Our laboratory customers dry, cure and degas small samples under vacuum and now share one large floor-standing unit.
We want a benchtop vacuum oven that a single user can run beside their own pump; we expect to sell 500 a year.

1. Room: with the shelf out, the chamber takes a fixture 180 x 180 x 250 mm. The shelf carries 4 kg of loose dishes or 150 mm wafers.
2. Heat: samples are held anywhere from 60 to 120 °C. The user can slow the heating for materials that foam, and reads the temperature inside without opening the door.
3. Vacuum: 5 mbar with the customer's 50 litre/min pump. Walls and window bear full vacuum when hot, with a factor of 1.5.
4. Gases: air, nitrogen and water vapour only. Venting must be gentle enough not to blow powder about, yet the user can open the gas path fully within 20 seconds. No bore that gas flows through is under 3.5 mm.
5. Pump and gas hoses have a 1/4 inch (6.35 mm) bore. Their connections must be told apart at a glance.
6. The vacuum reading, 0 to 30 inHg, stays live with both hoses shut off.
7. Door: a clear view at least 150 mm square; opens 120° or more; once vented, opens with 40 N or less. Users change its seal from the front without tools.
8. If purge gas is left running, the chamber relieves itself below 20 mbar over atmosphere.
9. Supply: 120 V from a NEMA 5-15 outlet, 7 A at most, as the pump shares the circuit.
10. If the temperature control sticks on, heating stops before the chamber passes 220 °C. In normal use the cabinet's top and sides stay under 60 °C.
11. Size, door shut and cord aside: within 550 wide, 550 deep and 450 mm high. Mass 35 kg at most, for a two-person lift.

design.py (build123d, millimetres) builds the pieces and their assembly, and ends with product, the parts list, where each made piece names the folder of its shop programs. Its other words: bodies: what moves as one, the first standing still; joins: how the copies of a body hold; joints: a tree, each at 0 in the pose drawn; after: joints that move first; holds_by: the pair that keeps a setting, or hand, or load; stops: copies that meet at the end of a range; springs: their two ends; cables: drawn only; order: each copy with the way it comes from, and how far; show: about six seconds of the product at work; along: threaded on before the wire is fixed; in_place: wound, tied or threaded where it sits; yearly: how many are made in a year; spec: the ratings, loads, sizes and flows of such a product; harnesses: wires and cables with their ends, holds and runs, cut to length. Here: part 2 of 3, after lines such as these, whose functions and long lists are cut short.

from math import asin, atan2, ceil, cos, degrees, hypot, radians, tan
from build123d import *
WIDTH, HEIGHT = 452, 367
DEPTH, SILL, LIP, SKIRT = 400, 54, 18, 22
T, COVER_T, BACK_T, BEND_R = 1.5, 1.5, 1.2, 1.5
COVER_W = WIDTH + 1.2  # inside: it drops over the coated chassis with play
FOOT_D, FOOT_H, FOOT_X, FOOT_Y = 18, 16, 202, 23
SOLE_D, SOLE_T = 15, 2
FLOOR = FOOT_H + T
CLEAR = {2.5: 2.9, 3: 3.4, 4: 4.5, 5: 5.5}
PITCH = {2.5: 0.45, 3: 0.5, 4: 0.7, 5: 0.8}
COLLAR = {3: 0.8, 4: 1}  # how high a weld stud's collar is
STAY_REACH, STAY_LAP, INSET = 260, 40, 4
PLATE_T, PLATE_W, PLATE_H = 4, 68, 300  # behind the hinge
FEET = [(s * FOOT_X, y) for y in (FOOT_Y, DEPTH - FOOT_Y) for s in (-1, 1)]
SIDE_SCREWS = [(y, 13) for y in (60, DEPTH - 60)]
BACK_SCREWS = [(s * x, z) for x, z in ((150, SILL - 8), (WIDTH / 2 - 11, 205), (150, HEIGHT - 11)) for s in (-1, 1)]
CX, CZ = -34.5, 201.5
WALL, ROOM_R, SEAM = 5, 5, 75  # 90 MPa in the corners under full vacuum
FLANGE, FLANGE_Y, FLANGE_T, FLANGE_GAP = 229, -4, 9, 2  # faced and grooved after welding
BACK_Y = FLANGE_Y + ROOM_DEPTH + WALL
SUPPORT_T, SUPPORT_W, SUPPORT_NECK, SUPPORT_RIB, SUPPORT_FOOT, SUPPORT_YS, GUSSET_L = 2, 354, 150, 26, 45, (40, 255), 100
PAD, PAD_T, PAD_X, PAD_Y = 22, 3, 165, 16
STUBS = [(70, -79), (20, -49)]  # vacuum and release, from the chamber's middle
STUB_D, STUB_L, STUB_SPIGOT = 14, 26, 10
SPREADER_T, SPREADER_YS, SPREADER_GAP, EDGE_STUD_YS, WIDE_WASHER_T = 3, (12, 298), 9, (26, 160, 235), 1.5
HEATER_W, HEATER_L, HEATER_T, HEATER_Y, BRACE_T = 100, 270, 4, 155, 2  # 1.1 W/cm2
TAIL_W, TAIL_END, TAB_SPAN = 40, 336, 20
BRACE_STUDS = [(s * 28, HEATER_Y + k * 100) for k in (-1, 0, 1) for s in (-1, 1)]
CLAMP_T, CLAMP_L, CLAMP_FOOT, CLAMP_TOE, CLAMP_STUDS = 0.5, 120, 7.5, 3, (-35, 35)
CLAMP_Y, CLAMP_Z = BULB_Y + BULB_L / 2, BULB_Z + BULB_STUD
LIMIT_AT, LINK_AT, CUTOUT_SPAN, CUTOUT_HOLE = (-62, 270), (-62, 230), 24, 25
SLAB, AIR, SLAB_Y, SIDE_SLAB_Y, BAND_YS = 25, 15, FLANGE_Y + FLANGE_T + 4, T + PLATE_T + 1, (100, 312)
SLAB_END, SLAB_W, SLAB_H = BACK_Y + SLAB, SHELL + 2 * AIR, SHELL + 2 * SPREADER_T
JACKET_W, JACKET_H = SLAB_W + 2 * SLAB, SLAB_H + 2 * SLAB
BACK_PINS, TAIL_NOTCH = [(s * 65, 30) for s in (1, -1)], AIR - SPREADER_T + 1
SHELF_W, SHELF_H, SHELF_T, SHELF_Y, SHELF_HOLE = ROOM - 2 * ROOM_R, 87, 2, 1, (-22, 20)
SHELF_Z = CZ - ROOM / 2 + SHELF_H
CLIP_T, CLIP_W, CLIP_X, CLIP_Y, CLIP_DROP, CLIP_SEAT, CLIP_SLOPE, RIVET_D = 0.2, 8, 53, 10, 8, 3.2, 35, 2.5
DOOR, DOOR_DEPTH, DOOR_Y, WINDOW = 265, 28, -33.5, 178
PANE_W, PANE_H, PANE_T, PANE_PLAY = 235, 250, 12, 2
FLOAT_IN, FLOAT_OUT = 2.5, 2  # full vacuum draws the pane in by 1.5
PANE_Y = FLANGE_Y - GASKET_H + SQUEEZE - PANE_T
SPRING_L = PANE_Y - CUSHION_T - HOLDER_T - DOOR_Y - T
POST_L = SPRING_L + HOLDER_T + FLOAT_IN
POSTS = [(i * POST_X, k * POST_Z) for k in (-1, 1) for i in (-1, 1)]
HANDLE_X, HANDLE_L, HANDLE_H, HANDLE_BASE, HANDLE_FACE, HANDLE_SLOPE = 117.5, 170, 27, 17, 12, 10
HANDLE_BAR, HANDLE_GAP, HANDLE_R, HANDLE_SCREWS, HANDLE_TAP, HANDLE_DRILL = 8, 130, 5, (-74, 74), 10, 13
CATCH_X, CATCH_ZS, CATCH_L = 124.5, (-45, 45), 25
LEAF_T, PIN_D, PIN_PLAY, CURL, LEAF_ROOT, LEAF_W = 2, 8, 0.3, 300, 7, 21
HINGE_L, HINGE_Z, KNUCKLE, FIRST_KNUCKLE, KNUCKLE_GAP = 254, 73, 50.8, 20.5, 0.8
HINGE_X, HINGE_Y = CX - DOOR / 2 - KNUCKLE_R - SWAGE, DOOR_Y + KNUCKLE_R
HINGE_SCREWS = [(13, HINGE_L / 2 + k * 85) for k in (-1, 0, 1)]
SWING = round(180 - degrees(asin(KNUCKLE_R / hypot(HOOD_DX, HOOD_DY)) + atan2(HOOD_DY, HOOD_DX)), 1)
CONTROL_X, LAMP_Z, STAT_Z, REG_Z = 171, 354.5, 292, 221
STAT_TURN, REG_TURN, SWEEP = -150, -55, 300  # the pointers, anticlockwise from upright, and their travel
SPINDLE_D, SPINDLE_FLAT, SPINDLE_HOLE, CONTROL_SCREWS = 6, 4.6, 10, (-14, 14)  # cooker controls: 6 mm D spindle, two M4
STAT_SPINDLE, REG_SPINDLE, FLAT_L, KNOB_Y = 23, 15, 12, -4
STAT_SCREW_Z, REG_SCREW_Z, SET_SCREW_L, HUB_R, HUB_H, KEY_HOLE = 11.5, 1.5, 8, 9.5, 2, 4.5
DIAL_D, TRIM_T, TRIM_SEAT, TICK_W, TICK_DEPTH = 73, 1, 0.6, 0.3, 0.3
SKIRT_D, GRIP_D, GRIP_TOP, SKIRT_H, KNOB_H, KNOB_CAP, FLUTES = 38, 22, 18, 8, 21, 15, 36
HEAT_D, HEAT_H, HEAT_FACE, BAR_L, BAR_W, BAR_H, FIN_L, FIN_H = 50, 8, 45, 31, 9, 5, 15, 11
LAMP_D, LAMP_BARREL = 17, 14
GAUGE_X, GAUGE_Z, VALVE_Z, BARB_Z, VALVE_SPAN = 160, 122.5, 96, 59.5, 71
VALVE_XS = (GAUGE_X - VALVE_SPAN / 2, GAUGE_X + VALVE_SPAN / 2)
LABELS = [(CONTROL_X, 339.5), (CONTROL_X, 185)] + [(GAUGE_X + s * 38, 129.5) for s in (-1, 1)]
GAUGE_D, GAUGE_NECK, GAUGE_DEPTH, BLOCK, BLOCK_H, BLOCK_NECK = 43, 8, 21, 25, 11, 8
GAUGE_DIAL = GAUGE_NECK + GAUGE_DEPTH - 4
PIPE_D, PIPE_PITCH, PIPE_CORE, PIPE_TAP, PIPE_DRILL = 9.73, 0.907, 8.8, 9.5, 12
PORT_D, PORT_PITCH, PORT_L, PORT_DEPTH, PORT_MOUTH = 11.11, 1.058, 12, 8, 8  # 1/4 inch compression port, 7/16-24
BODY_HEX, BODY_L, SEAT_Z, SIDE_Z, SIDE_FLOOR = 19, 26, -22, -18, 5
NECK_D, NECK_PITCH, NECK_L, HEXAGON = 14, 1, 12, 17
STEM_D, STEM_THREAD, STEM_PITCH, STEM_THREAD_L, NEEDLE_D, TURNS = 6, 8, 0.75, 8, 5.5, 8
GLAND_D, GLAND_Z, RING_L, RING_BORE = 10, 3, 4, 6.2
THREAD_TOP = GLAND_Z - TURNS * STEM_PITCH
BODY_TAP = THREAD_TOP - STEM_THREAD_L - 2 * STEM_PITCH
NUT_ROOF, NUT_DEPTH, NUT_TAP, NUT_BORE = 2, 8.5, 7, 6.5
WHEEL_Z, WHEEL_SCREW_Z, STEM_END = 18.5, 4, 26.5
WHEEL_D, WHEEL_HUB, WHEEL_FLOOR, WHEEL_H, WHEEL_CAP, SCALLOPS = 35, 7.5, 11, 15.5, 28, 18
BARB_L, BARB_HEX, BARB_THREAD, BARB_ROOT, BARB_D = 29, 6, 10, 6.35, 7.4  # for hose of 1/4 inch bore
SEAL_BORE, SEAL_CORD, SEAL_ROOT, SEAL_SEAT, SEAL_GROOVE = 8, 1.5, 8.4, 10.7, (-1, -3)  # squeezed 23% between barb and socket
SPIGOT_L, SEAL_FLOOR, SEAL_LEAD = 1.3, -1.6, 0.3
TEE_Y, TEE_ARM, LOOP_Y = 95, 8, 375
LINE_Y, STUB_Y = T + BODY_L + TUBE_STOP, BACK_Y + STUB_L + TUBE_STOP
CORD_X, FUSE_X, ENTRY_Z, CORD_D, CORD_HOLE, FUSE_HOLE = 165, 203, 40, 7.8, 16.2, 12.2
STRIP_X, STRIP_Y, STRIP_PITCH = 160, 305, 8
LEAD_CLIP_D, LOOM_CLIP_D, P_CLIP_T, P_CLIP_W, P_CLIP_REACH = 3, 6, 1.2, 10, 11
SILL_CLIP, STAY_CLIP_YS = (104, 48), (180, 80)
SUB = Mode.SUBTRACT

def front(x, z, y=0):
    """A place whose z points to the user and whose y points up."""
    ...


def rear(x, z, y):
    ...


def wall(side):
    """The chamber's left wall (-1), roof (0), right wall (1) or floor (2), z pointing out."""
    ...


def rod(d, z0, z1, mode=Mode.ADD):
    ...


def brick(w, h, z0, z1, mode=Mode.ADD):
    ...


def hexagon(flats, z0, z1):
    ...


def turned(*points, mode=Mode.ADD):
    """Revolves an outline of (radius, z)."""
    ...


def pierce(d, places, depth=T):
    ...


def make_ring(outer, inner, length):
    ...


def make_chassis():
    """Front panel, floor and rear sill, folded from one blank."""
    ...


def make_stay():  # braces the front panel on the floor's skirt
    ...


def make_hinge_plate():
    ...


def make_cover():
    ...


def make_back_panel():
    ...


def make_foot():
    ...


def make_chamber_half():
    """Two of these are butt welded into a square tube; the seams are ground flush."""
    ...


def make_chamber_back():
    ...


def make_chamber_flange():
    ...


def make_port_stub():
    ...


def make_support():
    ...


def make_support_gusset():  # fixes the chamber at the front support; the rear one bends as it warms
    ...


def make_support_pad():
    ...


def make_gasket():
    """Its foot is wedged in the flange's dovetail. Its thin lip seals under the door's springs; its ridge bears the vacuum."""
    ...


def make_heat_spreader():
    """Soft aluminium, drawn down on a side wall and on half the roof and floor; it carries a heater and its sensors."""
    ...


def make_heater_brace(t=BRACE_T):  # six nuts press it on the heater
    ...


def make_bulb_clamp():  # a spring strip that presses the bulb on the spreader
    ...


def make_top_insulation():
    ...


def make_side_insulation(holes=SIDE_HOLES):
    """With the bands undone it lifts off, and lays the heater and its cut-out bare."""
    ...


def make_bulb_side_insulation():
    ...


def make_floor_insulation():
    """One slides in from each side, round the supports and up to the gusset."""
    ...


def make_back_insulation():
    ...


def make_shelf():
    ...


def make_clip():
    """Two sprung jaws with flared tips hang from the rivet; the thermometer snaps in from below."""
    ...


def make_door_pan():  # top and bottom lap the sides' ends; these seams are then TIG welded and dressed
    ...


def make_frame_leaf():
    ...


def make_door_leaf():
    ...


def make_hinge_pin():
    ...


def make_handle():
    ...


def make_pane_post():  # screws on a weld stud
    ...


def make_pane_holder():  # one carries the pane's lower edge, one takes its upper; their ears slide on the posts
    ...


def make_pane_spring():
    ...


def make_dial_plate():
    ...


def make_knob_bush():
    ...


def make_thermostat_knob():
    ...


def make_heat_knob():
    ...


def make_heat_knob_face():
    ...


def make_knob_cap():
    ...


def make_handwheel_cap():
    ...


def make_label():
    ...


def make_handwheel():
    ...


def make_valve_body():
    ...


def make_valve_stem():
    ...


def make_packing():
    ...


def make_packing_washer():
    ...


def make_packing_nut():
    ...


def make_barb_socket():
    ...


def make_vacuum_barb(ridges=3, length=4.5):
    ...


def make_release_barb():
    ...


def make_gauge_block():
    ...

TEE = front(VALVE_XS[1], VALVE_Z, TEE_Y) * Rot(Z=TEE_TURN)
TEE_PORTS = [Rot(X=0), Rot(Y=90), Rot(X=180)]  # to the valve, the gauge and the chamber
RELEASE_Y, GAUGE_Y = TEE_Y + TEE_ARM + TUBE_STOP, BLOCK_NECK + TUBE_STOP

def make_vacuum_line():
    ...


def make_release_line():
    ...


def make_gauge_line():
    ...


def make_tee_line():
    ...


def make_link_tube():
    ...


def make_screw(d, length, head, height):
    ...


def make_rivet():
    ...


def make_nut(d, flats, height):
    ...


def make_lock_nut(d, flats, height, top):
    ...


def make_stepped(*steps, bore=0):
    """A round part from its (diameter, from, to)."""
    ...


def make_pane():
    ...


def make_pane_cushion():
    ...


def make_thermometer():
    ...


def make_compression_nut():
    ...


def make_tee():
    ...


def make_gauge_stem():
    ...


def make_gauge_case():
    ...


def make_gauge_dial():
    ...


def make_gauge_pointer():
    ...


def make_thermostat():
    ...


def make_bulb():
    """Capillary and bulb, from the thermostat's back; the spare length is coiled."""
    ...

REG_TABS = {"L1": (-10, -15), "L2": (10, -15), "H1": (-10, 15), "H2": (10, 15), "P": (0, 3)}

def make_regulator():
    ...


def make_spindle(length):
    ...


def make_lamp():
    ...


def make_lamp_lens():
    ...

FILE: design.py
def make_heater():
    """A sheathed mica plate; its unheated tail ends behind the insulation in two push-on tabs."""
    with BuildPart() as heater:
        add(make_heater_brace(HEATER_T))
        with Locations(rear(0, HEATER_T / 2, 0)):
            brick(TAIL_W, HEATER_T, HEATER_Y, TAIL_END)
            with GridLocations(TAB_SPAN, 0, 2, 1):
                brick(6.3, 0.8, TAIL_END, TAIL_END + 12)
    return heater.part


def make_band():
    with BuildPart() as band:
        Box(JACKET_W + 1, JACKET_H + 1, 12)
        Box(JACKET_W, JACKET_H, 12, mode=SUB)
        with Locations(Pos(Y=JACKET_H / 2 + 5) * Rot(Y=90)):  # its worm screw
            brick(13, 10, -9, 9)
            rod(8, 9, 15)
    return band.part


def make_cutout():
    with BuildPart() as cutout:
        with BuildSketch():
            SlotOverall(32, 9)
        extrude(amount=1)
        rod(16.2, 0, 4.5)
        rod(15, 0, 13)
        with GridLocations(12, 0, 2, 1):
            brick(0.8, 6.3, 13, 22)
        pierce(CLEAR[3], [(s * CUTOUT_SPAN / 2, 0) for s in (-1, 1)])
    return cutout.part


def make_terminal_strip():
    with BuildPart() as strip:
        brick(4 * STRIP_PITCH - 1, 16.5, 0, 6.4)
        with GridLocations(STRIP_PITCH, 8.4, 4, 2):
            rod(6.1, 0, 13)
            rod(4.5, 11, 13, SUB)
        with GridLocations(STRIP_PITCH, 0, 4, 1):
            pierce(2.8, [front(0, 3.4)], 9)
        pierce(2.7, [(s * STRIP_PITCH, 0) for s in (-1, 1)], 7)
    return strip.part


def make_cord_gland():
    with BuildPart() as gland:
        rod(18, 0, 23)
        fillet(gland.edges().sort_by(Axis.Z)[-1], 4)
        hexagon(19, 0, 5.5)
        hexagon(19, 6.5, 15)
        rod(16, -7, 0)
        Hole(CORD_D / 2)
    return gland.part


def make_fuse_holder():
    with BuildPart() as holder:
        rod(15, 0, 10)
        rod(12, -24, 0)
        with GridLocations(8, 0, 2, 1):
            brick(0.8, 4.8, -31, -24)
    return holder.part


def make_p_clip(d):
    """Its screw is at the origin; the wires run along y."""
    r = d / 2 + P_CLIP_T
    with BuildPart() as clip:
        rod(P_CLIP_W, 0, 2 * P_CLIP_T)
        Box(P_CLIP_REACH, P_CLIP_W, 2 * P_CLIP_T, align=(Align.MIN, Align.CENTER, Align.MIN))
        Hole(CLEAR[4] / 2)
        with Locations(front(P_CLIP_REACH, r)):
            Cylinder(r, P_CLIP_W)
            Hole(d / 2)
    return clip.part


def make_plug():
    with BuildPart() as plug:  # NEMA 5-15P
        brick(26, 27, 20, 46)
        fillet(plug.edges().filter_by(Axis.Z), 8)
        turned((0, 0), (5, 0), (7, 20), (0, 20))
        with Locations((-6.35, 5.2), (6.35, 5.2)):
            brick(1.5, 6.35, 46, 63.5)
        with Locations((0, -6.7)):
            rod(4.75, 46, 66.6)
    return plug.part


# ---- Places

SIDES = (-1, 1)
VALVES = [front(x, VALVE_Z, T) for x in VALVE_XS]
GAUGE = front(GAUGE_X, GAUGE_Z, -BLOCK_H)
STAT, REG, LAMP = front(CONTROL_X, STAT_Z, T) * Rot(Z=-90), front(CONTROL_X, REG_Z, T), front(CONTROL_X, LAMP_Z)
STAT_KNOB, REG_KNOB = front(CONTROL_X, STAT_Z, KNOB_Y) * Rot(Z=STAT_TURN), front(CONTROL_X, REG_Z, KNOB_Y) * Rot(Z=REG_TURN)
WHEELS = [p * Pos(Z=WHEEL_Z) for p in VALVES]
KNOB_SCREWS = [(STAT_KNOB, STAT_SCREW_Z), (REG_KNOB, REG_SCREW_Z), *[(p, WHEEL_SCREW_Z) for p in WHEELS]]
HINGE = Pos(HINGE_X, HINGE_Y, HINGE_Z)
CATCHES = [front(CX + CATCH_X, CZ + z) for z in CATCH_ZS]
MOUNTS = [rear(CX + x, CZ + z, DOOR_Y + T) for x, z in POSTS]
HOLDERS = [rear(CX, CZ, PANE_Y) * Rot(Z=a) for a in (0, 180)]
PADS = [Pos(CX + s * PAD_X, y + PAD_Y, FLOOR) for y in SUPPORT_YS for s in SIDES]
PORTS = [rear(CX + x, CZ + z, BACK_Y) for x, z in STUBS]
HEATERS = [wall(s) * Pos(Z=SPREADER_T) for s in SIDES]
CLAMP = wall(1) * Pos(-CLAMP_Z, CLAMP_Y)
HEATER_STUDS = [wall(s) * Pos(p) for s in SIDES for p in BRACE_STUDS]
BULB_STUDS = [CLAMP * Pos(Y=y) for y in CLAMP_STUDS]
EDGE_STUDS = [wall(s) * Pos(Y=y) for s in (0, 2) for y in EDGE_STUD_YS]
WALL_NUTS = [p * Pos(Z=SPREADER_T + HEATER_T + BRACE_T) for p in HEATER_STUDS] + [p * Pos(Z=SPREADER_T + CLAMP_T) for p in BULB_STUDS]
CUTOUTS = [wall(s) * Pos(*p, SPREADER_T) * Rot(Z=90) for s, p in ((-1, LIMIT_AT), (1, LIMIT_AT), (1, LINK_AT), (-1, LINK_AT))]
CUTOUT_STUDS = [p * Pos(s * CUTOUT_SPAN / 2, 0, -SPREADER_T) for p in CUTOUTS for s in SIDES]
PINS = [rear(CX + x, CZ + z, BACK_Y) for x, z in BACK_PINS]
PIN_TOPS = [p * Pos(Z=SLAB) * Rot(Z=-90) for p in PINS]
TEE_NUTS = [TEE * p * Pos(Z=TEE_ARM) for p in TEE_PORTS]
TUBE_NUTS = [rear(VALVE_XS[0], VALVE_Z, T + BODY_L), PORTS[0] * Pos(Z=STUB_L), TEE_NUTS[2], PORTS[1] * Pos(Z=STUB_L),
             rear(VALVE_XS[1], VALVE_Z, T + BODY_L), TEE_NUTS[0], rear(GAUGE_X, GAUGE_Z, BLOCK_NECK), TEE_NUTS[1]]
GLASS = Pos(CX, SHELF_Y + CLIP_Y, SHELF_Z - SHELF_T)
GLAND, FUSE = rear(CORD_X, ENTRY_Z, DEPTH), rear(FUSE_X, ENTRY_Z, DEPTH)
STRIP, PLUG = Pos(STRIP_X, STRIP_Y, FLOOR), front(480, 13.5, 210)
LEAD_CLIPS = [p * Pos(Z=WIDE_WASHER_T) for p in PIN_TOPS] + [front(*SILL_CLIP, DEPTH - T)]
STAY_STUDS = [Plane((WIDTH / 2 - 2 * T, y, FOOT_H + INSET + STAY_REACH - STAY_LAP / 2 - y), (0, 1, 1), (-1, 0, 0)).location for y in STAY_CLIP_YS]
LOOM_CLIPS = [p * Pos(Z=COLLAR[4] + 0.8) for p in STAY_STUDS]
# Earth studs: the cord's own, the bonding leads' on the floor, then chamber, back panel and cover
EARTHS = [Pos(110, 335, FLOOR), Pos(-175, 325, FLOOR), rear(-70, FLOOR + 22, SUPPORT_YS[1] + SUPPORT_T),
          front(-80, 110, DEPTH), Pos(-COVER_W / 2, 355, 105) * Rot(Y=90)]
FLIP = Rot(X=180)
PANEL_NUTS = [p * Pos(Z=T) for p in (*VALVES, rear(GAUGE_X, GAUGE_Z, 0), LAMP * FLIP)]

if __name__ == "__main__":
    m5x10, m5x16, tapping = make_screw(5, 10, 9.5, 3.7), make_screw(5, 16, 9.5, 3.7), make_screw(3.5, 9.5, 6.6, 2.9)
    m4x6, m4x10, m3x6, m25x12 = make_screw(4, 6, 7.6, 2.2), make_screw(4, 10, 7.6, 2.2), make_screw(3, 6, 5.7, 1.65), make_screw(2.5, 12, 5, 2.1)
    m4_nut, m4_washer, panel_nut = make_nut(4, 7, 3.2), make_ring(9, 4.3, 0.8), make_nut(NECK_D, HEXAGON, 2.5)
    m3_stud, m4_stud, heater_stud = (make_stepped((d + 1.5, 0, COLLAR[d]), (d, 0, length)) for d, length in ((3, 8), (4, 10), (4, 15)))
    set_screw, wide_washer = make_stepped((4, -SET_SCREW_L, 0)), make_ring(20, 4.3, WIDE_WASHER_T)
    lock_nut = make_lock_nut(4, 7, 3.2, 5)
    assembly = Compound(children=[
        Pos(Z=FOOT_H) * make_chassis(),  # Chassis-1
        *[Pos(x, 0, FOOT_H) * Plane.YZ.location * make_stay() for x in (T - WIDTH / 2, WIDTH / 2 - 2 * T)],  # Stay
        front(HINGE_X, HINGE_Z, T + PLATE_T) * make_hinge_plate(),  # Hinge plate-1
        Pos(Z=FOOT_H) * make_cover(),  # Cover-1
        front(0, FOOT_H, DEPTH + BACK_T) * make_back_panel(),  # Back panel-1
        *[Pos(s * (COVER_W / 2 + COVER_T), y, FOOT_H + z) * Rot(Y=s * 90) * tapping for s in SIDES for y, z in SIDE_SCREWS],  # Case screw
        *[rear(x, FOOT_H + z, DEPTH + BACK_T) * tapping for x, z in BACK_SCREWS],  # Case screw
        *[Pos(x, y) * make_foot() for x, y in FEET],  # Foot
        *[Pos(x, y, SOLE_T) * make_stepped((SOLE_D, -SOLE_T, 0)) for x, y in FEET],  # Sole
        *[Pos(x, y, FLOOR) * m5x10 for x, y in FEET],  # Foot screw
        *[front(CX, CZ, BACK_Y - WALL) * Rot(Z=a) * make_chamber_half() for a in (0, 180)],  # Chamber half
        front(CX, CZ, BACK_Y) * make_chamber_back(),  # Chamber back-1
        front(CX, CZ, FLANGE_Y) * make_chamber_flange(),  # Chamber flange-1
        front(CX, CZ, FLANGE_Y) * make_gasket(),  # Gasket-1
        *[p * make_port_stub() for p in PORTS],  # Port stub
        *[Pos(CX, y, FLOOR + PAD_T) * make_support() for y in SUPPORT_YS],  # Support
        Pos(CX - SUPPORT_T / 2, SUPPORT_YS[0], FLOOR + PAD_T) * Plane.YZ.location * make_support_gusset(),  # Support gusset-1
        *[p * make_support_pad() for p in PADS],  # Support pad
        *[p * Pos(Z=-T) * FLIP * m5x16 for p in PADS],  # Support screw
        *[p * Pos(Z=PAD_T + SUPPORT_T) * make_ring(10, 5.3, 1) for p in PADS],  # Washer M5
        *[p * Pos(Z=PAD_T + SUPPORT_T + 1) * make_lock_nut(5, 8, 4.7, 6.2) for p in PADS],  # Nut M5
        *[wall(s) * make_heat_spreader() for s in SIDES],  # Heat spreader
        *[p * make_heater() for p in HEATERS],  # Heater
        *[p * Pos(Z=HEATER_T) * make_heater_brace() for p in HEATERS],  # Heater brace
        CLAMP * Pos(Z=SPREADER_T) * make_bulb_clamp(),  # Bulb clamp-1
        *[p * heater_stud for p in HEATER_STUDS],  # Heater stud
        *[p * m4_stud for p in BULB_STUDS + EDGE_STUDS + PINS],  # Weld stud M4
        *[p * m4_washer for p in WALL_NUTS],  # Washer M4
        *[p * Pos(Z=0.8) * m4_nut for p in WALL_NUTS],  # Nut M4
        *[p * Pos(Z=SPREADER_T) * wide_washer for p in EDGE_STUDS],  # Wide washer
        *[p * Pos(Z=SPREADER_T + WIDE_WASHER_T) * m4_nut for p in EDGE_STUDS],  # Nut M4
        *[p * make_cutout() for p in CUTOUTS[:2]],  # Limit thermostat
        *[p * make_cutout() for p in CUTOUTS[2:]],  # Thermal fuse
        *[p * m3_stud for p in CUTOUT_STUDS],  # Weld stud M3
        *[p * Pos(Z=SPREADER_T + 1) * make_nut(3, 5.5, 2.4) for p in CUTOUT_STUDS],  # Nut M3
        wall(0) * Pos(Z=SPREADER_T) * make_top_insulation(),  # Top insulation-1
        *[Pos(CX, 0, CZ - (SLAB_H + SLAB) / 2) * Rot(Y=a) * Pos(Z=-SLAB / 2) * make_floor_insulation() for a in (180, 0)],  # Floor insulation
        wall(-1) * Pos(Z=AIR) * make_side_insulation(),  # Side insulation-1
        wall(1) * Pos(Z=AIR) * make_bulb_side_insulation(),  # Bulb side insulation-1
        front(CX, CZ, SLAB_END) * make_back_insulation(),  # Back insulation-1
        *[p * Pos(Z=COLLAR[4]) * make_nut(4, 7, SLAB - COLLAR[4]) for p in PINS],  # Back standoff
        *[p * wide_washer for p in PIN_TOPS],  # Wide washer
        *[front(CX, CZ, y) * make_band() for y in BAND_YS],  # Band
        Pos(CX, SHELF_Y, SHELF_Z) * make_shelf(),  # Shelf-1
        *[GLASS * Pos(X=s * CLIP_X) * make_clip() for s in SIDES],  # Clip
        *[GLASS * Pos(s * CLIP_X, 0, SHELF_T) * make_rivet() for s in SIDES],  # Rivet
        GLASS * Pos(Z=-CLIP_DROP) * Plane.YZ.location * make_thermometer(),  # Thermometer-1
        front(CX, CZ, DOOR_Y) * make_door_pan(),  # Door pan-1
        HINGE * make_frame_leaf(),  # Frame leaf-1
        HINGE * make_door_leaf(),  # Door leaf-1
        HINGE * make_hinge_pin(),  # Hinge pin-1
        *[front(HINGE_X + x, HINGE_Z + z, -LEAF_T) * make_screw(4, 8, 7.6, 2.2) for x, z in HINGE_SCREWS],  # Hinge screw
        front(CX + HANDLE_X, CZ, DOOR_Y) * Rot(Z=90) * make_handle(),  # Handle-1
        *[rear(CX + HANDLE_X, CZ + z, DOOR_Y + T) * m4x10 for z in HANDLE_SCREWS],  # Handle screw
        rear(CX, CZ - PANE_PLAY / 2, PANE_Y) * make_pane(),  # Pane-1
        *[p * make_pane_cushion() for p in HOLDERS],  # Pane cushion
        *[p * make_stepped((4.5, 0, COLLAR[3]), (3, 0, 6)) for p in MOUNTS],  # Post stud
        *[p * make_pane_post() for p in MOUNTS],  # Pane post
        *[p * make_pane_spring() for p in MOUNTS],  # Pane spring
        *[p * make_pane_holder() for p in HOLDERS],  # Pane holder
        *[p * Pos(Z=POST_L) * make_ring(9, 3.2, 0.8) for p in MOUNTS],  # Stop washer
        *[p * Pos(Z=POST_L + 0.8) * m3x6 for p in MOUNTS],  # Stop screw
        *[p * make_nut(4, 7, CATCH_L) for p in CATCHES],  # Catch standoff
        *[p * Pos(Z=CATCH_L) * make_stepped((4, -8, 0), (10, 0, -DOOR_Y - T - CATCH_L)) for p in CATCHES],  # Catch magnet
        *[p * Pos(Z=-T) * FLIP * m4x10 for p in CATCHES],  # Catch screw
        *[p * Rot(Z=180) * make_valve_body() for p in VALVES],  # Valve body
        *[p * make_valve_stem() for p in VALVES],  # Valve stem
        *[p * Pos(Z=GLAND_Z + k * RING_L) * make_packing_washer() for k in (0, 2) for p in VALVES],  # Packing washer
        *[p * Pos(Z=GLAND_Z + RING_L) * make_packing() for p in VALVES],  # Packing
        *[p * Pos(Z=GLAND_Z + 3 * RING_L) * make_packing_nut() for p in VALVES],  # Packing nut
        *[p * make_ring(19, NECK_D + 0.2, 0.6) for p in PANEL_NUTS],  # Lock washer
        *[p * Pos(Z=0.6) * panel_nut for p in PANEL_NUTS],  # Panel nut
        *[p * make_handwheel() for p in WHEELS],  # Handwheel
        *[p * Pos(Z=WHEEL_H - TRIM_SEAT) * make_handwheel_cap() for p in WHEELS],  # Handwheel cap
        *[front(x, BARB_Z, T) * make_barb_socket() for x in VALVE_XS],  # Barb socket
        *[Pos(x, T - SIDE_Z, BARB_Z + SIDE_FLOOR) * make_link_tube() for x in VALVE_XS],  # Link tube
        *[front(x, BARB_Z, -sum(SEAL_GROOVE) / 2) * Torus((SEAL_BORE + SEAL_CORD) / 2, SEAL_CORD / 2) for x in VALVE_XS],  # Barb seal
        front(VALVE_XS[0], BARB_Z) * make_vacuum_barb(),  # Vacuum barb-1
        front(VALVE_XS[1], BARB_Z) * make_release_barb(),  # Release barb-1
        Pos(VALVE_XS[0], LINE_Y, VALVE_Z) * make_vacuum_line(),  # Vacuum line-1
        Pos(VALVE_XS[1], RELEASE_Y, VALVE_Z) * make_release_line(),  # Release line-1
        rear(VALVE_XS[1], VALVE_Z, LINE_Y) * make_tee_line(),  # Tee line-1
        Pos(GAUGE_X, GAUGE_Y, GAUGE_Z) * make_gauge_line(),  # Gauge line-1
        TEE * make_tee(),  # Tee-1
        *[p * make_compression_nut() for p in TUBE_NUTS],  # Compression nut
        front(GAUGE_X, GAUGE_Z) * make_gauge_block(),  # Gauge block-1
        GAUGE * make_gauge_stem(),  # Gauge stem-1
        GAUGE * make_gauge_case(),  # Gauge case-1
        GAUGE * Pos(Z=GAUGE_DIAL) * make_gauge_dial(),  # Gauge dial-1
        GAUGE * Pos(Z=GAUGE_DIAL) * make_gauge_pointer(),  # Gauge pointer-1
        GAUGE * Pos(Z=GAUGE_DIAL + 2.5) * make_ring(GAUGE_D - 5, 0, 1),  # Gauge window-1
        STAT * make_thermostat(),  # Thermostat-1
        Pos(CONTROL_X, 0, STAT_Z) * make_bulb(),  # Thermostat sensor-1
        STAT_KNOB * Pos(Z=KNOB_Y - T) * make_spindle(STAT_SPINDLE),  # Thermostat spindle-1
        front(CONTROL_X, STAT_Z) * make_dial_plate(),  # Dial plate-1
        STAT_KNOB * make_thermostat_knob(),  # Thermostat knob-1
        STAT_KNOB * Pos(Z=KNOB_H - TRIM_SEAT) * make_knob_cap(),  # Knob cap-1
        REG * make_regulator(),  # Regulator-1
        REG_KNOB * Pos(Z=KNOB_Y - T) * make_spindle(REG_SPINDLE),  # Regulator spindle-1
        REG_KNOB * make_heat_knob(),  # Heat knob-1
        REG_KNOB * Pos(Z=HEAT_H - TRIM_T) * make_heat_knob_face(),  # Heat knob face-1
        *[p * Pos(Z=z) * make_knob_bush() for p, z in KNOB_SCREWS],  # Knob bush
        *[p * rear(0, z, SPINDLE_FLAT - SPINDLE_D / 2 + SET_SCREW_L) * set_screw for p, z in KNOB_SCREWS],  # Set screw
        *[front(CONTROL_X, STAT_Z + s, -TRIM_T) * m4x6 for s in CONTROL_SCREWS],  # Control screw
        *[front(CONTROL_X + s, REG_Z) * m4x6 for s in CONTROL_SCREWS],  # Control screw
        LAMP * make_lamp(),  # Pilot lamp-1
        LAMP * make_lamp_lens(),  # Pilot lamp lens-1
        *[front(x, z) * make_label() for x, z in LABELS],  # Label
        STRIP * make_terminal_strip(),  # Terminal strip-1
        *[STRIP * Pos(s * STRIP_PITCH, 0, 6.4) * m25x12 for s in SIDES],  # Strip screw
        *[STRIP * Pos(s * STRIP_PITCH, 0, -T) * FLIP * make_nut(2.5, 5, 2) for s in SIDES],  # Strip nut
        *[p * m4_stud for p in EARTHS[:4]],  # Earth stud
        EARTHS[4] * m4_stud,  # Cover stud-1
        *[p * Pos(Z=1) * m4_washer for p in EARTHS],  # Earth washer
        *[p * Pos(Z=2.6) * lock_nut for p in EARTHS],  # Earth nut
        *[p * make_p_clip(LEAD_CLIP_D) for p in LEAD_CLIPS],  # Lead clip
        *[p * Pos(Z=2 * P_CLIP_T) * m4x10 for p in LEAD_CLIPS[:2]],  # Lead clip screw
        LEAD_CLIPS[2] * Pos(Z=-T) * FLIP * m4x10,  # Lead clip screw-3
        *[p * m4_stud for p in STAY_STUDS],  # Loom stud
        *[p * Pos(Z=COLLAR[4]) * m4_washer for p in STAY_STUDS],  # Loom washer
        *[p * make_p_clip(LOOM_CLIP_D) for p in LOOM_CLIPS],  # Loom clip
        *[p * Pos(Z=2 * P_CLIP_T) * lock_nut for p in LOOM_CLIPS + LEAD_CLIPS[2:]],  # Clip nut
        GLAND * make_cord_gland(),  # Cord gland-1
        GLAND * Pos(Z=-T) * FLIP * make_nut(16, 22, 5),  # Cord gland nut-1
        FUSE * make_fuse_holder(),  # Fuse holder-1
        FUSE * Pos(Z=-T) * FLIP * make_nut(12, 14, 2),  # Fuse holder nut-1
        PLUG * make_plug(),  # Mains plug-1
    ])


# ---- Product

def copies(name, *numbers):
    return [f"{name}-{k}" for k in numbers]


def every(name, count):
    return copies(name, *range(1, count + 1))


def made(material, finish, *names, **more):
    return {name: {"folder": name.lower().replace(" ", "_"), "material": material, "finish": finish, **more} for name in names}


def listed(*threads):
    """A thread is (male, diameter, pitch, from z, to z), and its x if it lies off the axis."""
    return [{"male": male, "d": d, "pitch": pitch, "from": [sum(x), 0, z0], "to": [sum(x), 0, z1]} for male, d, pitch, z0, z1, *x in threads]


def bought(what, material, finish, grams, *threads, **more):
    return {"bought": what, "material": material, "finish": finish, "grams": grams, "threads": listed(*threads), **more}


def at(place, x=0, y=0, z=0):
    return list((place * Pos(x, y, z)).position)


def put(way, travel, *steps):
    """Steps that all come from one side; each is a copy or a list of copies."""
    return [{"put": [step] if isinstance(step, str) else step, "from": way, "travel": travel} for step in steps]


def group(name, first, *steps):
    return {"group": name, "steps": [{"put": [first]}, *steps]}


def tabs(on, by, place, out, pins):
    """A wire end of several terminals, given in the unit's own coordinates."""
    middle = [sum(v) / len(pins) for v in zip(*pins.values())]
    return {"on": on, "by": by, "at": at(place, *middle), "out": out, "pins": {name: at(place, *p) for name, p in pins.items()}}


def ring(k, out):
    return {"on": f"Earth stud-{k}", "by": "ring M4", "at": at(EARTHS[k - 1], z=1.8), "out": out, "row": list(EARTHS[k - 1].z_axis.direction)}


def earth_point(way, *numbers):  # washer and nut go on after coating, with the lead
    return put(way, 20, *[copies(piece, *numbers) for piece in ("Earth stud", "Earth washer", "Earth nut")])


def clipped(copy, place, d):
    return {"by": copy, "at": at(place, P_CLIP_REACH, 0, d / 2 + P_CLIP_T), "along": list(place.y_axis.direction)}


def nuts(*numbers):
    return copies("Washer M4", *numbers), copies("Nut M4", *numbers)


def poles(side, *numbers):
    return tabs("Terminal strip-1", "ferrule", STRIP, [0, side, 0], {str(k): ((k - 2.5) * STRIP_PITCH, side * 8.25, 3.4) for k in numbers})


FRONT, BACK, LEFT, RIGHT, ABOVE, BELOW = [0, -1, 0], [0, 1, 0], [-1, 0, 0], [1, 0, 0], [0, 0, 1], [0, 0, -1]
STAINLESS, CREAM, SLATE = "stainless steel 304", "#d9d3b8 paint", "#46536b paint"
GAUGE_UNIT = "back-entry vacuum gauge 43, 0 to 30 inHg, G1/8"
STAT_UNIT = "oven thermostat 50-150 C over 300 degrees, 16 A, bulb 4 x 125 on a sleeved capillary of 1000"  # the bulb runs 10 K or more above the shelf
REG_UNIT = "cooker energy regulator switch, 15 A 120 V, two poles, shaft 15"  # its shaft of 23 is cut short
LAMP_UNIT = "panel indicator lamp 14 mm, neon, 120 V 0.2 W, red"
GLAND_UNIT = "nylon cord gland M16 x 1.5 with locknut, for cord 7.8"
FUSE_UNIT = "panel fuse holder M12 with fuse 5 x 20, T 6.3 A 250 V"
CONTROL_THREADS = [(False, 4, PITCH[4], 0, -6, x) for x in CONTROL_SCREWS]  # only the front plates are tapped
LINES = ["Vacuum line", "Release line", "Tee line", "Gauge line"]
CHAMBER = [*every("Chamber half", 2), "Chamber back-1", "Chamber flange-1", *every("Port stub", 2)]
SIDE_SLABS = ["Side insulation-1", "Bulb side insulation-1"]
KNOBS = ["Thermostat knob-1", "Heat knob-1", *every("Handwheel", 2)]
VALVE_NAMES = {1: "vacuum valve", 2: "release valve"}
OPEN = 360 * TURNS
HOT_WIRE = "AWG18 silicone 600 V "
HEATER_WIRE = "AWG18 PTFE 600 V "  # its receptacles are bare nickel-plated steel in glass sleeves

product = {
    "name": "Benchtop vacuum oven, 0.45 cu ft",
    "yearly": 500,
    "pieces": {
        **made("steel DC01", CREAM, "Chassis", "Stay", "Back panel"),
        **made("aluminium 5052-H32", CREAM, "Cover"),
        **made("mild steel S235", CREAM, "Hinge plate"),
        **made("steel DC01", SLATE, "Door pan", "Frame leaf", "Door leaf"),
        **made(STAINLESS, "stainless steel", "Chamber half", "Chamber back", "Chamber flange", "Port stub", "Support",
               "Support gusset", "Heater brace", "Hinge pin", "Pane holder"),
        **made("stainless steel 303", "stainless steel", "Foot"),
        **made("stainless steel 303", "stainless steel", "Valve stem", threads=listed((True, STEM_THREAD, STEM_PITCH, THREAD_TOP - STEM_THREAD_L, THREAD_TOP))),
        **made("stainless spring steel 301", "stainless steel", "Bulb clamp", "Pane spring"),
        **made("stainless spring steel 301", "stainless steel", "Clip", flexible=True),
        **made("aluminium 1050-H14", "aluminium", "Heat spreader"),
        **made("aluminium 5052-H32", "aluminium", "Shelf", "Dial plate", "Knob cap", "Handwheel cap"),
        **made("aluminium 5052-H32", "#3c4452 paint", "Heat knob face"),
        **made("aluminium 5052-H32", "#b3141e paint", "Label"),
        **made("aluminium 6063-T6", "black paint", "Handle"),
        **made("brass C360", "brass", "Packing washer", "Gauge block", "Knob bush", "Pane post"),
        **made("brass C360", "brass", "Valve body", threads=listed((True, NECK_D, NECK_PITCH, 0, NECK_L), (False, STEM_THREAD, STEM_PITCH, GLAND_Z, BODY_TAP),
                                                                   (True, PORT_D, PORT_PITCH, -BODY_L, -BODY_L - PORT_L))),
        **made("brass C360", "brass", "Packing nut", threads=listed((False, NECK_D, NECK_PITCH, -NUT_DEPTH, NUT_TAP - NUT_DEPTH))),
        **made("brass C360", "brass", "Barb socket", threads=listed((False, PIPE_D, PIPE_PITCH, SEAL_FLOOR, -PIPE_TAP))),
        **made("brass C360", "nickel", "Vacuum barb", threads=listed((True, PIPE_D, PIPE_PITCH, SEAL_GROOVE[1], -BARB_THREAD))),
        **made("acetal (POM)", "white plastic", "Release barb", threads=listed((True, PIPE_D, PIPE_PITCH, SEAL_GROOVE[1], -BARB_THREAD))),
        **made("copper", "copper", *LINES, "Link tube"),
        **made("PTFE", "white plastic", "Packing"),
        **made("bakelite", "black plastic", "Handwheel", "Thermostat knob", "Heat knob"),
        **made("silicone", "black rubber", "Gasket"),
        **made("phenolic laminate", "brown plastic", "Support pad"),
        **made("ceramic fibre board", "white", "Top insulation", "Floor insulation", "Side insulation", "Bulb side insulation", "Back insulation"),
        **{name: {"bought": what} for name, what in {
            "Case screw": "TAPPING 3.5x9.5", "Foot screw": "ISO7045 M5x10", "Support screw": "ISO7045 M5x16", "Strip screw": "ISO7045 M2.5x12",
            "Hinge screw": "ISO7380 M4x8", "Control screw": "ISO7380 M4x6", "Handle screw": "ISO7380 M4x10", "Catch screw": "ISO7380 M4x10",
            "Stop screw": "ISO7380 M3x6", "Nut M5": "ISO7040 M5", "Strip nut": "ISO4032 M2.5",
            "Lead clip screw": "ISO7380 M4x10", "Clip nut": "ISO10511 M4", "Earth nut": "ISO10511 M4", "Washer M5": "ISO7089 M5",
            "Loom washer": "ISO7089 M4", "Earth washer": "ISO7089 M4", "Set screw": "ISO4026 M4x8", "Sole": "FOOT 15x2", "Barb seal": "ORING 8x1.5"}.items()},
        **{name: {"bought": what, "material": STAINLESS, "finish": "stainless steel"}
           for name, what in (("Nut M4", "ISO4032 M4"), ("Nut M3", "ISO4032 M3"), ("Washer M4", "ISO7089 M4"))},
        "Rivet": {"bought": "RIVET 2.5x2.2", "material": "aluminium", "finish": "aluminium"},
        "Stop washer": bought("large or penny washer ISO7093 M3, 9 x 0.8, zinc steel", "zinc steel", "zinc steel", 0.35),
        "Wide washer": bought("large or penny washer M4, 20 x 1.5, stainless A2", STAINLESS, "stainless steel", 3.5),
        **{name: bought(f"weld stud M{d} x {length}, ISO 13918 PT, stainless A2", STAINLESS, "stainless steel", grams, (True, d, PITCH[d], COLLAR[d], length))
           for name, d, length, grams in (("Weld stud M4", 4, 10, 1), ("Heater stud", 4, 15, 1.4), ("Weld stud M3", 3, 8, 0.5), ("Post stud", 3, 6, 0.4))},
        **{name: bought("weld stud M4 x 10, ISO 13918 PT, steel 4.8, copper plated", "mild steel S235", "copper", 1, (True, 4, PITCH[4], 2, 10))
           for name in ("Earth stud", "Loom stud")},
        "Cover stud": bought("weld stud M4 x 10, ISO 13918 PT, aluminium AlMg3", "aluminium", "aluminium", 0.4, (True, 4, PITCH[4], 2, 10)),
        "Lock washer": bought("internal-tooth panel lock washer 14.2 x 19 x 0.6", "spring steel", "zinc steel", 0.5),
        "Panel nut": bought("thin panel nut M14x1, hexagon 17, 2.5 thick, brass", "brass", "nickel", 2.3, (False, NECK_D, NECK_PITCH, 0, 2.5)),
        "Compression nut": bought("compression nut with captive sleeve for 1/4 inch tube, 7/16-24", "brass", "brass", 10, (False, PORT_D, PORT_PITCH, 4, PORT_L + 1.5)),
        "Tee": {**bought("compression tee for 1/4 inch tube", "brass", "brass", 35),
                "threads": [{"male": True, "d": PORT_D, "pitch": PORT_PITCH, "from": at(p, z=TEE_ARM + 2), "to": at(p, z=TEE_ARM + PORT_L)} for p in TEE_PORTS]},
        "Pane": bought("tempered glass pane 235 x 250 x 12, edges ground", "glass", "clear", 1760),
        "Pane cushion": bought("self-adhesive silicone sponge glazing tape 1.5, squeezed to 1", "silicone foam", "black rubber", 4),
        "Thermometer": bought("glass thermometer 7 x 150, yellow back, 0 to 200 C", "glass", "#e0a810 plastic", 10),
        "Catch standoff": bought("hexagon standoff M4 x 25, female-female, 7 across flats, brass", "brass", "nickel", 6.5, (False, 4, PITCH[4], 0, CATCH_L)),

        "Catch magnet": bought("pot magnet 10 x 7 with M4 stud, 25 N, 150 C", "steel", "zinc steel", 5, (True, 4, PITCH[4], 0, -8)),
        "Back standoff": bought("hexagon standoff M4 x 24, female-female, 7 across flats, stainless", STAINLESS, "stainless steel", 6, (False, 4, PITCH[4], 0, SLAB - COLLAR[4])),
        "Heater": bought("mica strip heater 120 V 300 W, 100 x 270 x 4, steel sheath", "stainless steel 430", "stainless steel", 400),
        "Limit thermostat": bought("stud-mounted snap-disc limit thermostat, ceramic, opens at 180 C, 10 A", "steatite ceramic", "white ceramic", 8),
        "Thermal fuse": bought("ceramic one-shot disc thermal fuse, 216 C, 10 A", "steatite ceramic", "white ceramic", 8),
        "Band": bought("stainless worm-drive band 12 x 0.5, quick release", STAINLESS, "stainless steel", 70, flexible=True),
        "Gauge stem": bought(GAUGE_UNIT, "brass", "brass", 23, (True, PIPE_D, PIPE_PITCH, 0, -8)),
        "Gauge case": bought(GAUGE_UNIT, "mild steel S235", "black paint", 47),
        "Gauge dial": bought(GAUGE_UNIT, "aluminium", "white paint", 1.5),
        "Gauge pointer": bought(GAUGE_UNIT, "aluminium", "black paint", 0.15),
        "Gauge window": bought(GAUGE_UNIT, "acrylic", "clear", 1.4),
        "Thermostat": bought(STAT_UNIT, "phenolic and zinc steel", "zinc steel", 65, *CONTROL_THREADS),
        "Thermostat sensor": bought(STAT_UNIT, "copper", "copper", 12),
        "Thermostat spindle": bought(STAT_UNIT, "zinc steel", "zinc steel", 6),
        "Regulator": bought(REG_UNIT, "phenolic and zinc steel", "white plastic", 69, *CONTROL_THREADS),
        "Regulator spindle": bought(REG_UNIT, "zinc steel", "zinc steel", 4),
        "Pilot lamp": bought(LAMP_UNIT, "PA6", "black plastic", 6, (True, LAMP_BARREL, NECK_PITCH, 0, -15)),
        "Pilot lamp lens": bought(LAMP_UNIT, "PC", "#ff2018 plastic", 0.7),
        "Terminal strip": bought("terminal strip, 4 poles, 2.5 mm2, 450 V, 24 A", "PA6", "white plastic", 9),
        "Lead clip": bought("P-clip 3 mm, 10 wide, M4, silicone-coated stainless steel", STAINLESS, "black rubber", 3),
        "Loom clip": bought("nylon P-clip 6 mm, 10 wide, M4, black", "PA6", "black plastic", 0.6),
        "Cord gland": bought(GLAND_UNIT, "PA6", "light grey plastic", 6.4, (True, 16, 1.5, 0, -7)),
        "Cord gland nut": bought(GLAND_UNIT, "PA6", "light grey plastic", 1.3, (False, 16, 1.5, 0, 5)),
        "Fuse holder": bought(FUSE_UNIT, "bakelite", "black plastic", 8, (True, 12, 1, 0, -10)),
        "Fuse holder nut": bought(FUSE_UNIT, "brass", "nickel", 1, (False, 12, 1, 0, 2)),
        "Mains plug": bought("NEMA mains plug 5-15P on cord SJT 18/3, 10 A", "PVC", "light grey plastic", 27),
    },
    "bodies": {
        "cabinet": ["Chassis-1"],
        "door": ["Door pan-1", "Door leaf-1", "Handle-1", *every("Handle screw", 2), *every("Pane post", 4), *every("Pane spring", 4),
                 *every("Post stud", 4), *every("Stop washer", 4), *every("Stop screw", 4)],
        "pane": ["Pane-1", *every("Pane holder", 2), *every("Pane cushion", 2)],
        **{name: [f"Valve stem-{k}", f"Handwheel-{k}", f"Handwheel cap-{k}", f"Knob bush-{k + 2}", f"Set screw-{k + 2}"] for k, name in VALVE_NAMES.items()},
        "thermostat": ["Thermostat spindle-1", "Thermostat knob-1", "Knob cap-1", "Knob bush-1", "Set screw-1"],
        "heat switch": ["Regulator spindle-1", "Heat knob-1", "Heat knob face-1", "Knob bush-2", "Set screw-2"],
        "pointer": ["Gauge pointer-1"],
    },
    "joins": [
        # TIG welds, gas-tight on the chamber
        ["Chamber half-1", "Chamber half-2", "weld"],
        *[[end, half, "weld"] for end in ("Chamber back-1", "Chamber flange-1") for half in every("Chamber half", 2)],
        *[[stub, "Chamber back-1", "weld"] for stub in every("Port stub", 2)],
        *[[support, "Chamber half-1", "weld"] for support in (*every("Support", 2), "Support gusset-1")],
        ["Support gusset-1", "Support-1", "weld"],
        # Stud welds, placed by templates
        *[[stud, "Chamber half-2", "weld"] for stud in every("Heater stud", 6) + copies("Weld stud M3", 1, 2, 7, 8) + every("Weld stud M4", 5)],
        *[[stud, "Chamber half-1", "weld"]
          for stud in every("Heater stud", 12)[6:] + every("Weld stud M3", 6)[2:] + copies("Weld stud M4", 6, 7, 8)],
        *[[stud, "Chamber back-1", "weld"] for stud in copies("Weld stud M4", 9, 10)],
        *[[stud, "Door pan-1", "weld"] for stud in every("Post stud", 4)],
        *[[stud, "Stay-2", "weld"] for stud in every("Loom stud", 2)],
        *[[f"Earth stud-{k}", on, "weld"] for k, on in enumerate(("Chassis-1", "Chassis-1", "Support-2", "Back panel-1"), 1)],
        ["Cover stud-1", "Cover-1", "weld"],
        # Spot welds
        *[[piece, "Chassis-1", "weld"] for piece in ("Hinge plate-1", *every("Stay", 2))],
        ["Door leaf-1", "Door pan-1", "weld"],
        # Soft-soldered with tin-silver in a jig, which leaves the seats hard and clean; then washed and leak tested
        *[[f"Link tube-{k}", f"{piece}-{k}", "solder"] for k in (1, 2) for piece in ("Valve body", "Barb socket")],
        *[[f"Compression nut-{k + 1}", f"{LINES[k // 2]}-1", "crimp"] for k in range(8)],  # the sleeve bites, and the nut turns on it
        *[[band, slab, "tie"] for band in every("Band", 2) for slab in SIDE_SLABS],
        *[[clip, "Thermometer-1", "clamp"] for clip in every("Clip", 2)],
        *[[piece, "Chassis-1", "glue"] for piece in every("Label", 4) + every("Support pad", 4)],
        *[[f"Pane cushion-{k}", f"Pane holder-{k}", "glue"] for k in (1, 2)],
        *[[f"Handwheel cap-{k}", f"Handwheel-{k}", "glue"] for k in (1, 2)],
        *[[f"Sole-{k}", f"Foot-{k}", "glue"] for k in range(1, 5)],
        ["Gauge stem-1", "Gauge block-1", "glue"],  # anaerobic thread sealant
        *[[f"Knob bush-{k}", knob, "glue"] for k, knob in enumerate(KNOBS, 1)],
        ["Knob cap-1", "Thermostat knob-1", "glue"],
        ["Heat knob face-1", "Heat knob-1", "glue"],
        ["Pilot lamp lens-1", "Pilot lamp-1", "press"],  # one unit as sold
        ["Thermostat sensor-1", "Thermostat-1", "solder"],  # one unit as sold
        ["Hinge pin-1", "Frame leaf-1", "crimp"],  # the lowest knuckle is curled tight on the pin
        ["Gasket-1", "Chamber flange-1", "snap"],  # its foot is thumbed into the dovetail
        ["Shelf-1", "Chamber half-1", "rests"],
        # The screws of hinge, handle, pane and catches also get thread locker
    ],
    "joints": [
        {"name": "door", "type": "hinge", "on": "cabinet", "moves": "door", "at": at(HINGE, z=HINGE_L / 2), "axis": BELOW, "range": [0, SWING],
         "holds_by": ["Catch magnet-1", "Door pan-1"]},
        {"name": "pane", "type": "slide", "on": "door", "moves": "pane", "at": [CX, PANE_Y, CZ], "axis": BACK, "range": [-FLOAT_OUT, FLOAT_IN],
         "after": {"door": 30}},  # it also floats with the door shut, as far as the gasket lets it
        *[{"name": name, "type": "screw", "on": "cabinet", "moves": name, "at": at(VALVES[k - 1]), "axis": FRONT, "pitch": STEM_PITCH,
           "range": [0, OPEN], "holds_by": [f"Packing-{k}", f"Valve stem-{k}"]} for k, name in VALVE_NAMES.items()],
        {"name": "thermostat", "type": "hinge", "on": "cabinet", "moves": "thermostat", "at": at(STAT), "axis": BACK, "range": [-SWEEP, 0],
         "holds_by": ["Thermostat-1", "Thermostat spindle-1"]},
        {"name": "heat switch", "type": "hinge", "on": "cabinet", "moves": "heat switch", "at": at(REG), "axis": BACK, "range": [REG_TURN, REG_TURN + SWEEP],
         "holds_by": ["Regulator-1", "Regulator spindle-1"]},
        {"name": "pointer", "type": "hinge", "on": "cabinet", "moves": "pointer", "at": at(GAUGE, z=GAUGE_DIAL), "axis": FRONT, "range": [0, 180], "holds_by": "load"},
    ],
    "stops": [
        {"joint": "door", "at": 0, "between": ["Door pan-1", "Catch magnet-1"]},
        {"joint": "door", "at": SWING, "between": ["Door pan-1", "Cover-1"]},
        {"joint": "pane", "at": FLOAT_IN, "between": ["Pane holder-1", "Stop washer-1"]},
        {"joint": "pane", "at": -FLOAT_OUT, "between": ["Pane holder-1", "Pane post-1"]},
        *[{"joint": name, "at": turn, "between": [f"Valve stem-{k}", f"{piece}-{k}"]}
          for k, name in VALVE_NAMES.items() for turn, piece in ((0, "Valve body"), (OPEN, "Packing washer"))],
    ],
    "springs": [{"copy": f"Pane spring-{k}", "from": ["door", at(p)], "to": ["pane", at(p, z=SPRING_L)]} for k, p in enumerate(MOUNTS, 1)],
    "harnesses": [
        {"name": "Cord", "after": "@release line",
         "ends": {"plug": {"on": "Mains plug-1", "by": "mould", "at": at(PLUG), "out": BACK},
                  "cores": {"by": "strip", "at": [CORD_X, DEPTH - 22, ENTRY_Z], "along": FRONT},
                  "fuse": {"on": "Fuse holder-1", "by": "spade 4.8", "at": at(FUSE, -4, 0, -25), "out": FRONT},
                  "strip": poles(1, 3),
                  "earth": ring(1, FRONT)},
         "holds": {"gland": {"by": "Cord gland-1", "at": at(GLAND, z=8), "along": FRONT}},
         "runs": [["plug", 600, [478, 300, 5], [464, 366, 5], [424, 398, 5], [300, 480, 5], [205, 505, 15], [CORD_X, 465, ENTRY_Z - 4], "gland", 30, "cores"],
                  {"via": ["cores", 75, [182, 345, ENTRY_Z], "fuse"], "cover": "sleeve"}, {"via": ["cores", 68, "strip"], "cover": "sleeve"},
                  ["cores", 135, [155, 345, 55], [130, 305, 50], [112, 300, 28], "earth"]],
         "cables": [{"kind": "3x0.82 grey mains cord SJT", "d": CORD_D, "from": "plug", "to": "cores",
                     "cores": [["L", "1", "1", "black", 5], ["N", "2", "2", "white", 5], ["PE", "3", "3", "green-yellow", 0]]}],
         "wires": [["L", "cores.1", "fuse.1", "AWG18 black", 5], ["N", "cores.2", "strip.3", "AWG18 white", 5],
                   ["PE", "cores.3", "earth.1", "AWG18 green-yellow"]]},
        {"name": "Bonding", "after": "@release line",
         "ends": {"floor": ring(2, RIGHT), "chamber": ring(3, LEFT), "cover": {**ring(5, BELOW), "on": "Cover stud-1"}, "back": ring(4, BELOW)},
         "holds": {"fork": {"at": [-135, 328, 30], "along": RIGHT}},
         "runs": [["floor", 32, "fork"], ["fork", 100, "chamber"], ["fork", 145, "cover"], ["fork", 148, "back"]],
         "wires": [["PE", "floor.1", f"{end}.1", HOT_WIRE + "green-yellow"] for end in ("chamber", "cover", "back")]},
        {"name": "Fuse lead", "after": "@release line",
         "ends": {"fuse": {"on": "Fuse holder-1", "by": "spade 4.8", "at": at(FUSE, 4, 0, -25), "out": FRONT}, "strip": poles(1, 4)},
         "runs": [["fuse", 68, "strip"]],
         "wires": [["L fused", "fuse.1", "strip.4", HOT_WIRE + "black", 5]]},
        {"name": "Controls", "after": "@release line",
         "ends": {"strip": poles(-1, 1, 2, 3, 4),
                  "switch": tabs("Regulator-1", "spade 6.3", REG, BACK, {name: (*p, -33) for name, p in REG_TABS.items()}),
                  "stat": tabs("Thermostat-1", "spade 6.3", STAT, LEFT, {"1": (10, -20, -21), "2": (-10, -20, -21)}),
                  "lamp": tabs("Pilot lamp-1", "spade 4.8", LAMP, BACK, {"1": (-4, 0, -29), "2": (4, 0, -29)})},
         "holds": {**{f"stay{k}": clipped(f"Loom clip-{k}", p, LOOM_CLIP_D) for k, p in enumerate(LOOM_CLIPS, 1)},
                   "low": {"at": [208, 75, 245], "along": [-1, 1, 1]}, "high": {"at": [175, 90, 295], "along": [-1, 0, 1]}},
         "runs": [["strip", 150, "stay1", 150, "stay2", 65, "low"], ["low", 115, [180, 105, 235], "switch"], ["low", 70, "high"],
                  ["high", 115, [140, 70, 305], [122, 40, STAT_Z], "stat"], ["high", 85, "lamp"]],
         "wires": [["L fused", "strip.4", "switch.L1", HOT_WIRE + "black", 5], ["N", "strip.3", "switch.L2", HOT_WIRE + "white", 5],
                   ["L switched", "switch.H1", "stat.1", HOT_WIRE + "brown", 5],
                   ["L heat", "stat.2", "strip.1", HOT_WIRE + "red", 5], ["N switched", "switch.H2", "strip.2", HOT_WIRE + "blue", 5],
                   ["L heat", "stat.2", "lamp.1", HOT_WIRE + "red", 0.01], ["N switched", "switch.H2", "lamp.2", HOT_WIRE + "blue", 0.01]]},
        {"name": "Heaters", "after": "@release line",
         "ends": {"strip": poles(1, 1, 2),
                  **{end: tabs(copy, "spade 6.3", p, list(p.z_axis.direction), {"1": (6, 0, 15), "2": (-6, 0, 15)})
                     for end, copy, p in zip(("left limit", "right limit", "link", "left link"), (*every("Limit thermostat", 2), *every("Thermal fuse", 2)), CUTOUTS)},
                  **{end: tabs(copy, "spade 6.3", p, BACK, {pin: (s * TAB_SPAN / 2, TAIL_END + 5, HEATER_T / 2) for pin, s in zip("12", SIDES)})
                     for end, copy, p in zip(("left heater", "right heater"), every("Heater", 2), HEATERS)}},
         "holds": {**{hold: clipped(copy, p, LEAD_CLIP_D) for hold, copy, p in zip(("back1", "back2", "sill"), every("Lead clip", 3), LEAD_CLIPS)},
                   "right": {"at": [105, 382, 185], "along": ABOVE}, "top": {"at": [105, 372, 245], "along": ABOVE},
                   "side": {"at": [138, 310, 264], "along": FRONT}, "left": {"at": [-180, 374, 198], "along": [-1, 0, -1]},
                   "left side": {"at": [-207, 310, 140], "along": FRONT}},
         "runs": [["strip", 105, [135, 370, 24], "sill", 145, "right", 65, "top", 80, "side"], ["right", 50, "right heater"],
                  ["side", 62, "right limit"], ["side", 102, "link"], ["top", 90, "back1", 135, "back2", 110, "left"],
                  ["left", 50, "left heater"], ["left", 100, "left side"], ["left side", 62, "left limit"], ["left side", 102, "left link"]],
         "wires": [["L heat", "strip.1", "link.2", HEATER_WIRE + "red", 5], ["L link", "link.1", "right limit.2", HEATER_WIRE + "red", 5],
                   ["L link", "right limit.2", "left link.2", HEATER_WIRE + "red", 2.5],
                   ["L left link", "left link.1", "left limit.2", HEATER_WIRE + "red", 2.5],
                   *[[f"L {side}", f"{side} limit.1", f"{side} heater.1", HEATER_WIRE + "red", 2.5] for side in ("left", "right")],
                   ["N switched", "strip.2", "right heater.2", HEATER_WIRE + "blue", 5], ["N switched", "right heater.2", "left heater.2", HEATER_WIRE + "blue", 2.5]]},
    ],
    "order": [
        group("chamber", "Chamber half-1",
              *put(ABOVE, 200, "Chamber half-2"), *put(FRONT, 20, "Chamber flange-1"),
              *put(BACK, 20, "Chamber back-1", every("Port stub", 2), copies("Weld stud M4", 9, 10)),
              *put(BELOW, 20, every("Support", 2), copies("Weld stud M4", 6, 7, 8)), *put(BACK, 5, "Support gusset-1"), *earth_point(BACK, 3),
              *put(LEFT, 20, every("Heater stud", 6), copies("Weld stud M3", 1, 2, 7, 8)), *put(ABOVE, 20, copies("Weld stud M4", 3, 4, 5)),
              *put(RIGHT, 20, every("Heater stud", 12)[6:], every("Weld stud M3", 6)[2:], every("Weld stud M4", 2)),
              *put(LEFT, 130, "Heat spreader-1", "Heater-1", "Heater brace-1", *nuts(*range(1, 7)), ["Limit thermostat-1", "Thermal fuse-2"], copies("Nut M3", 1, 2, 7, 8)),
              *put(RIGHT, 130, "Heat spreader-2", "Heater-2", "Heater brace-2", *nuts(*range(7, 13)), ["Limit thermostat-2", "Thermal fuse-1"], every("Nut M3", 6)[2:]),
              *put(ABOVE, 20, every("Wide washer", 3), copies("Nut M4", 15, 16, 17)), *put(BELOW, 20, copies("Wide washer", 4, 5, 6), copies("Nut M4", 18, 19, 20)),
              *put(BACK, 20, every("Back standoff", 2)), *put(LEFT, 130, "Floor insulation-1"), *put(RIGHT, 130, "Floor insulation-2")),
        *[group(name, f"Valve body-{k}", *put(BELOW, 20, f"Link tube-{k}", f"Barb socket-{k}"),
                *put(FRONT, 45, f"Valve stem-{k}", f"Packing washer-{k}", f"Packing-{k}", f"Packing washer-{k + 2}")) for k, name in VALVE_NAMES.items()],
        group("vacuum line", "Vacuum line-1", *put(FRONT, 20, copies("Compression nut", 1, 2))),
        group("release line", "Release line-1", *put(FRONT, 20, copies("Compression nut", 3, 4))),
        group("tee line", "Tee line-1", *put(FRONT, 20, "Compression nut-5"), *put(BACK, 20, "Compression nut-6")),
        group("gauge line", "Gauge line-1", *put(FRONT, 20, "Compression nut-7"), *put(list(-TEE.x_axis.direction), 20, "Compression nut-8", "Tee-1")),
        *[group(f"holder {k}", f"Pane holder-{k}", *put(way, 20, f"Pane cushion-{k}")) for k, way in ((1, ABOVE), (2, BELOW))],
        group("pane", "Pane-1", *put(BELOW, 30, "@holder 1"), *put(ABOVE, 30, "@holder 2")),
        group("door", "Door pan-1", *put(LEFT, 20, "Door leaf-1"), *put(BACK, 40, every("Post stud", 4), every("Pane post", 4)), *put(FRONT, 20, "Handle-1"),
              *put(BACK, 40, every("Handle screw", 2), every("Pane spring", 4), "@pane", every("Stop washer", 4), every("Stop screw", 4))),
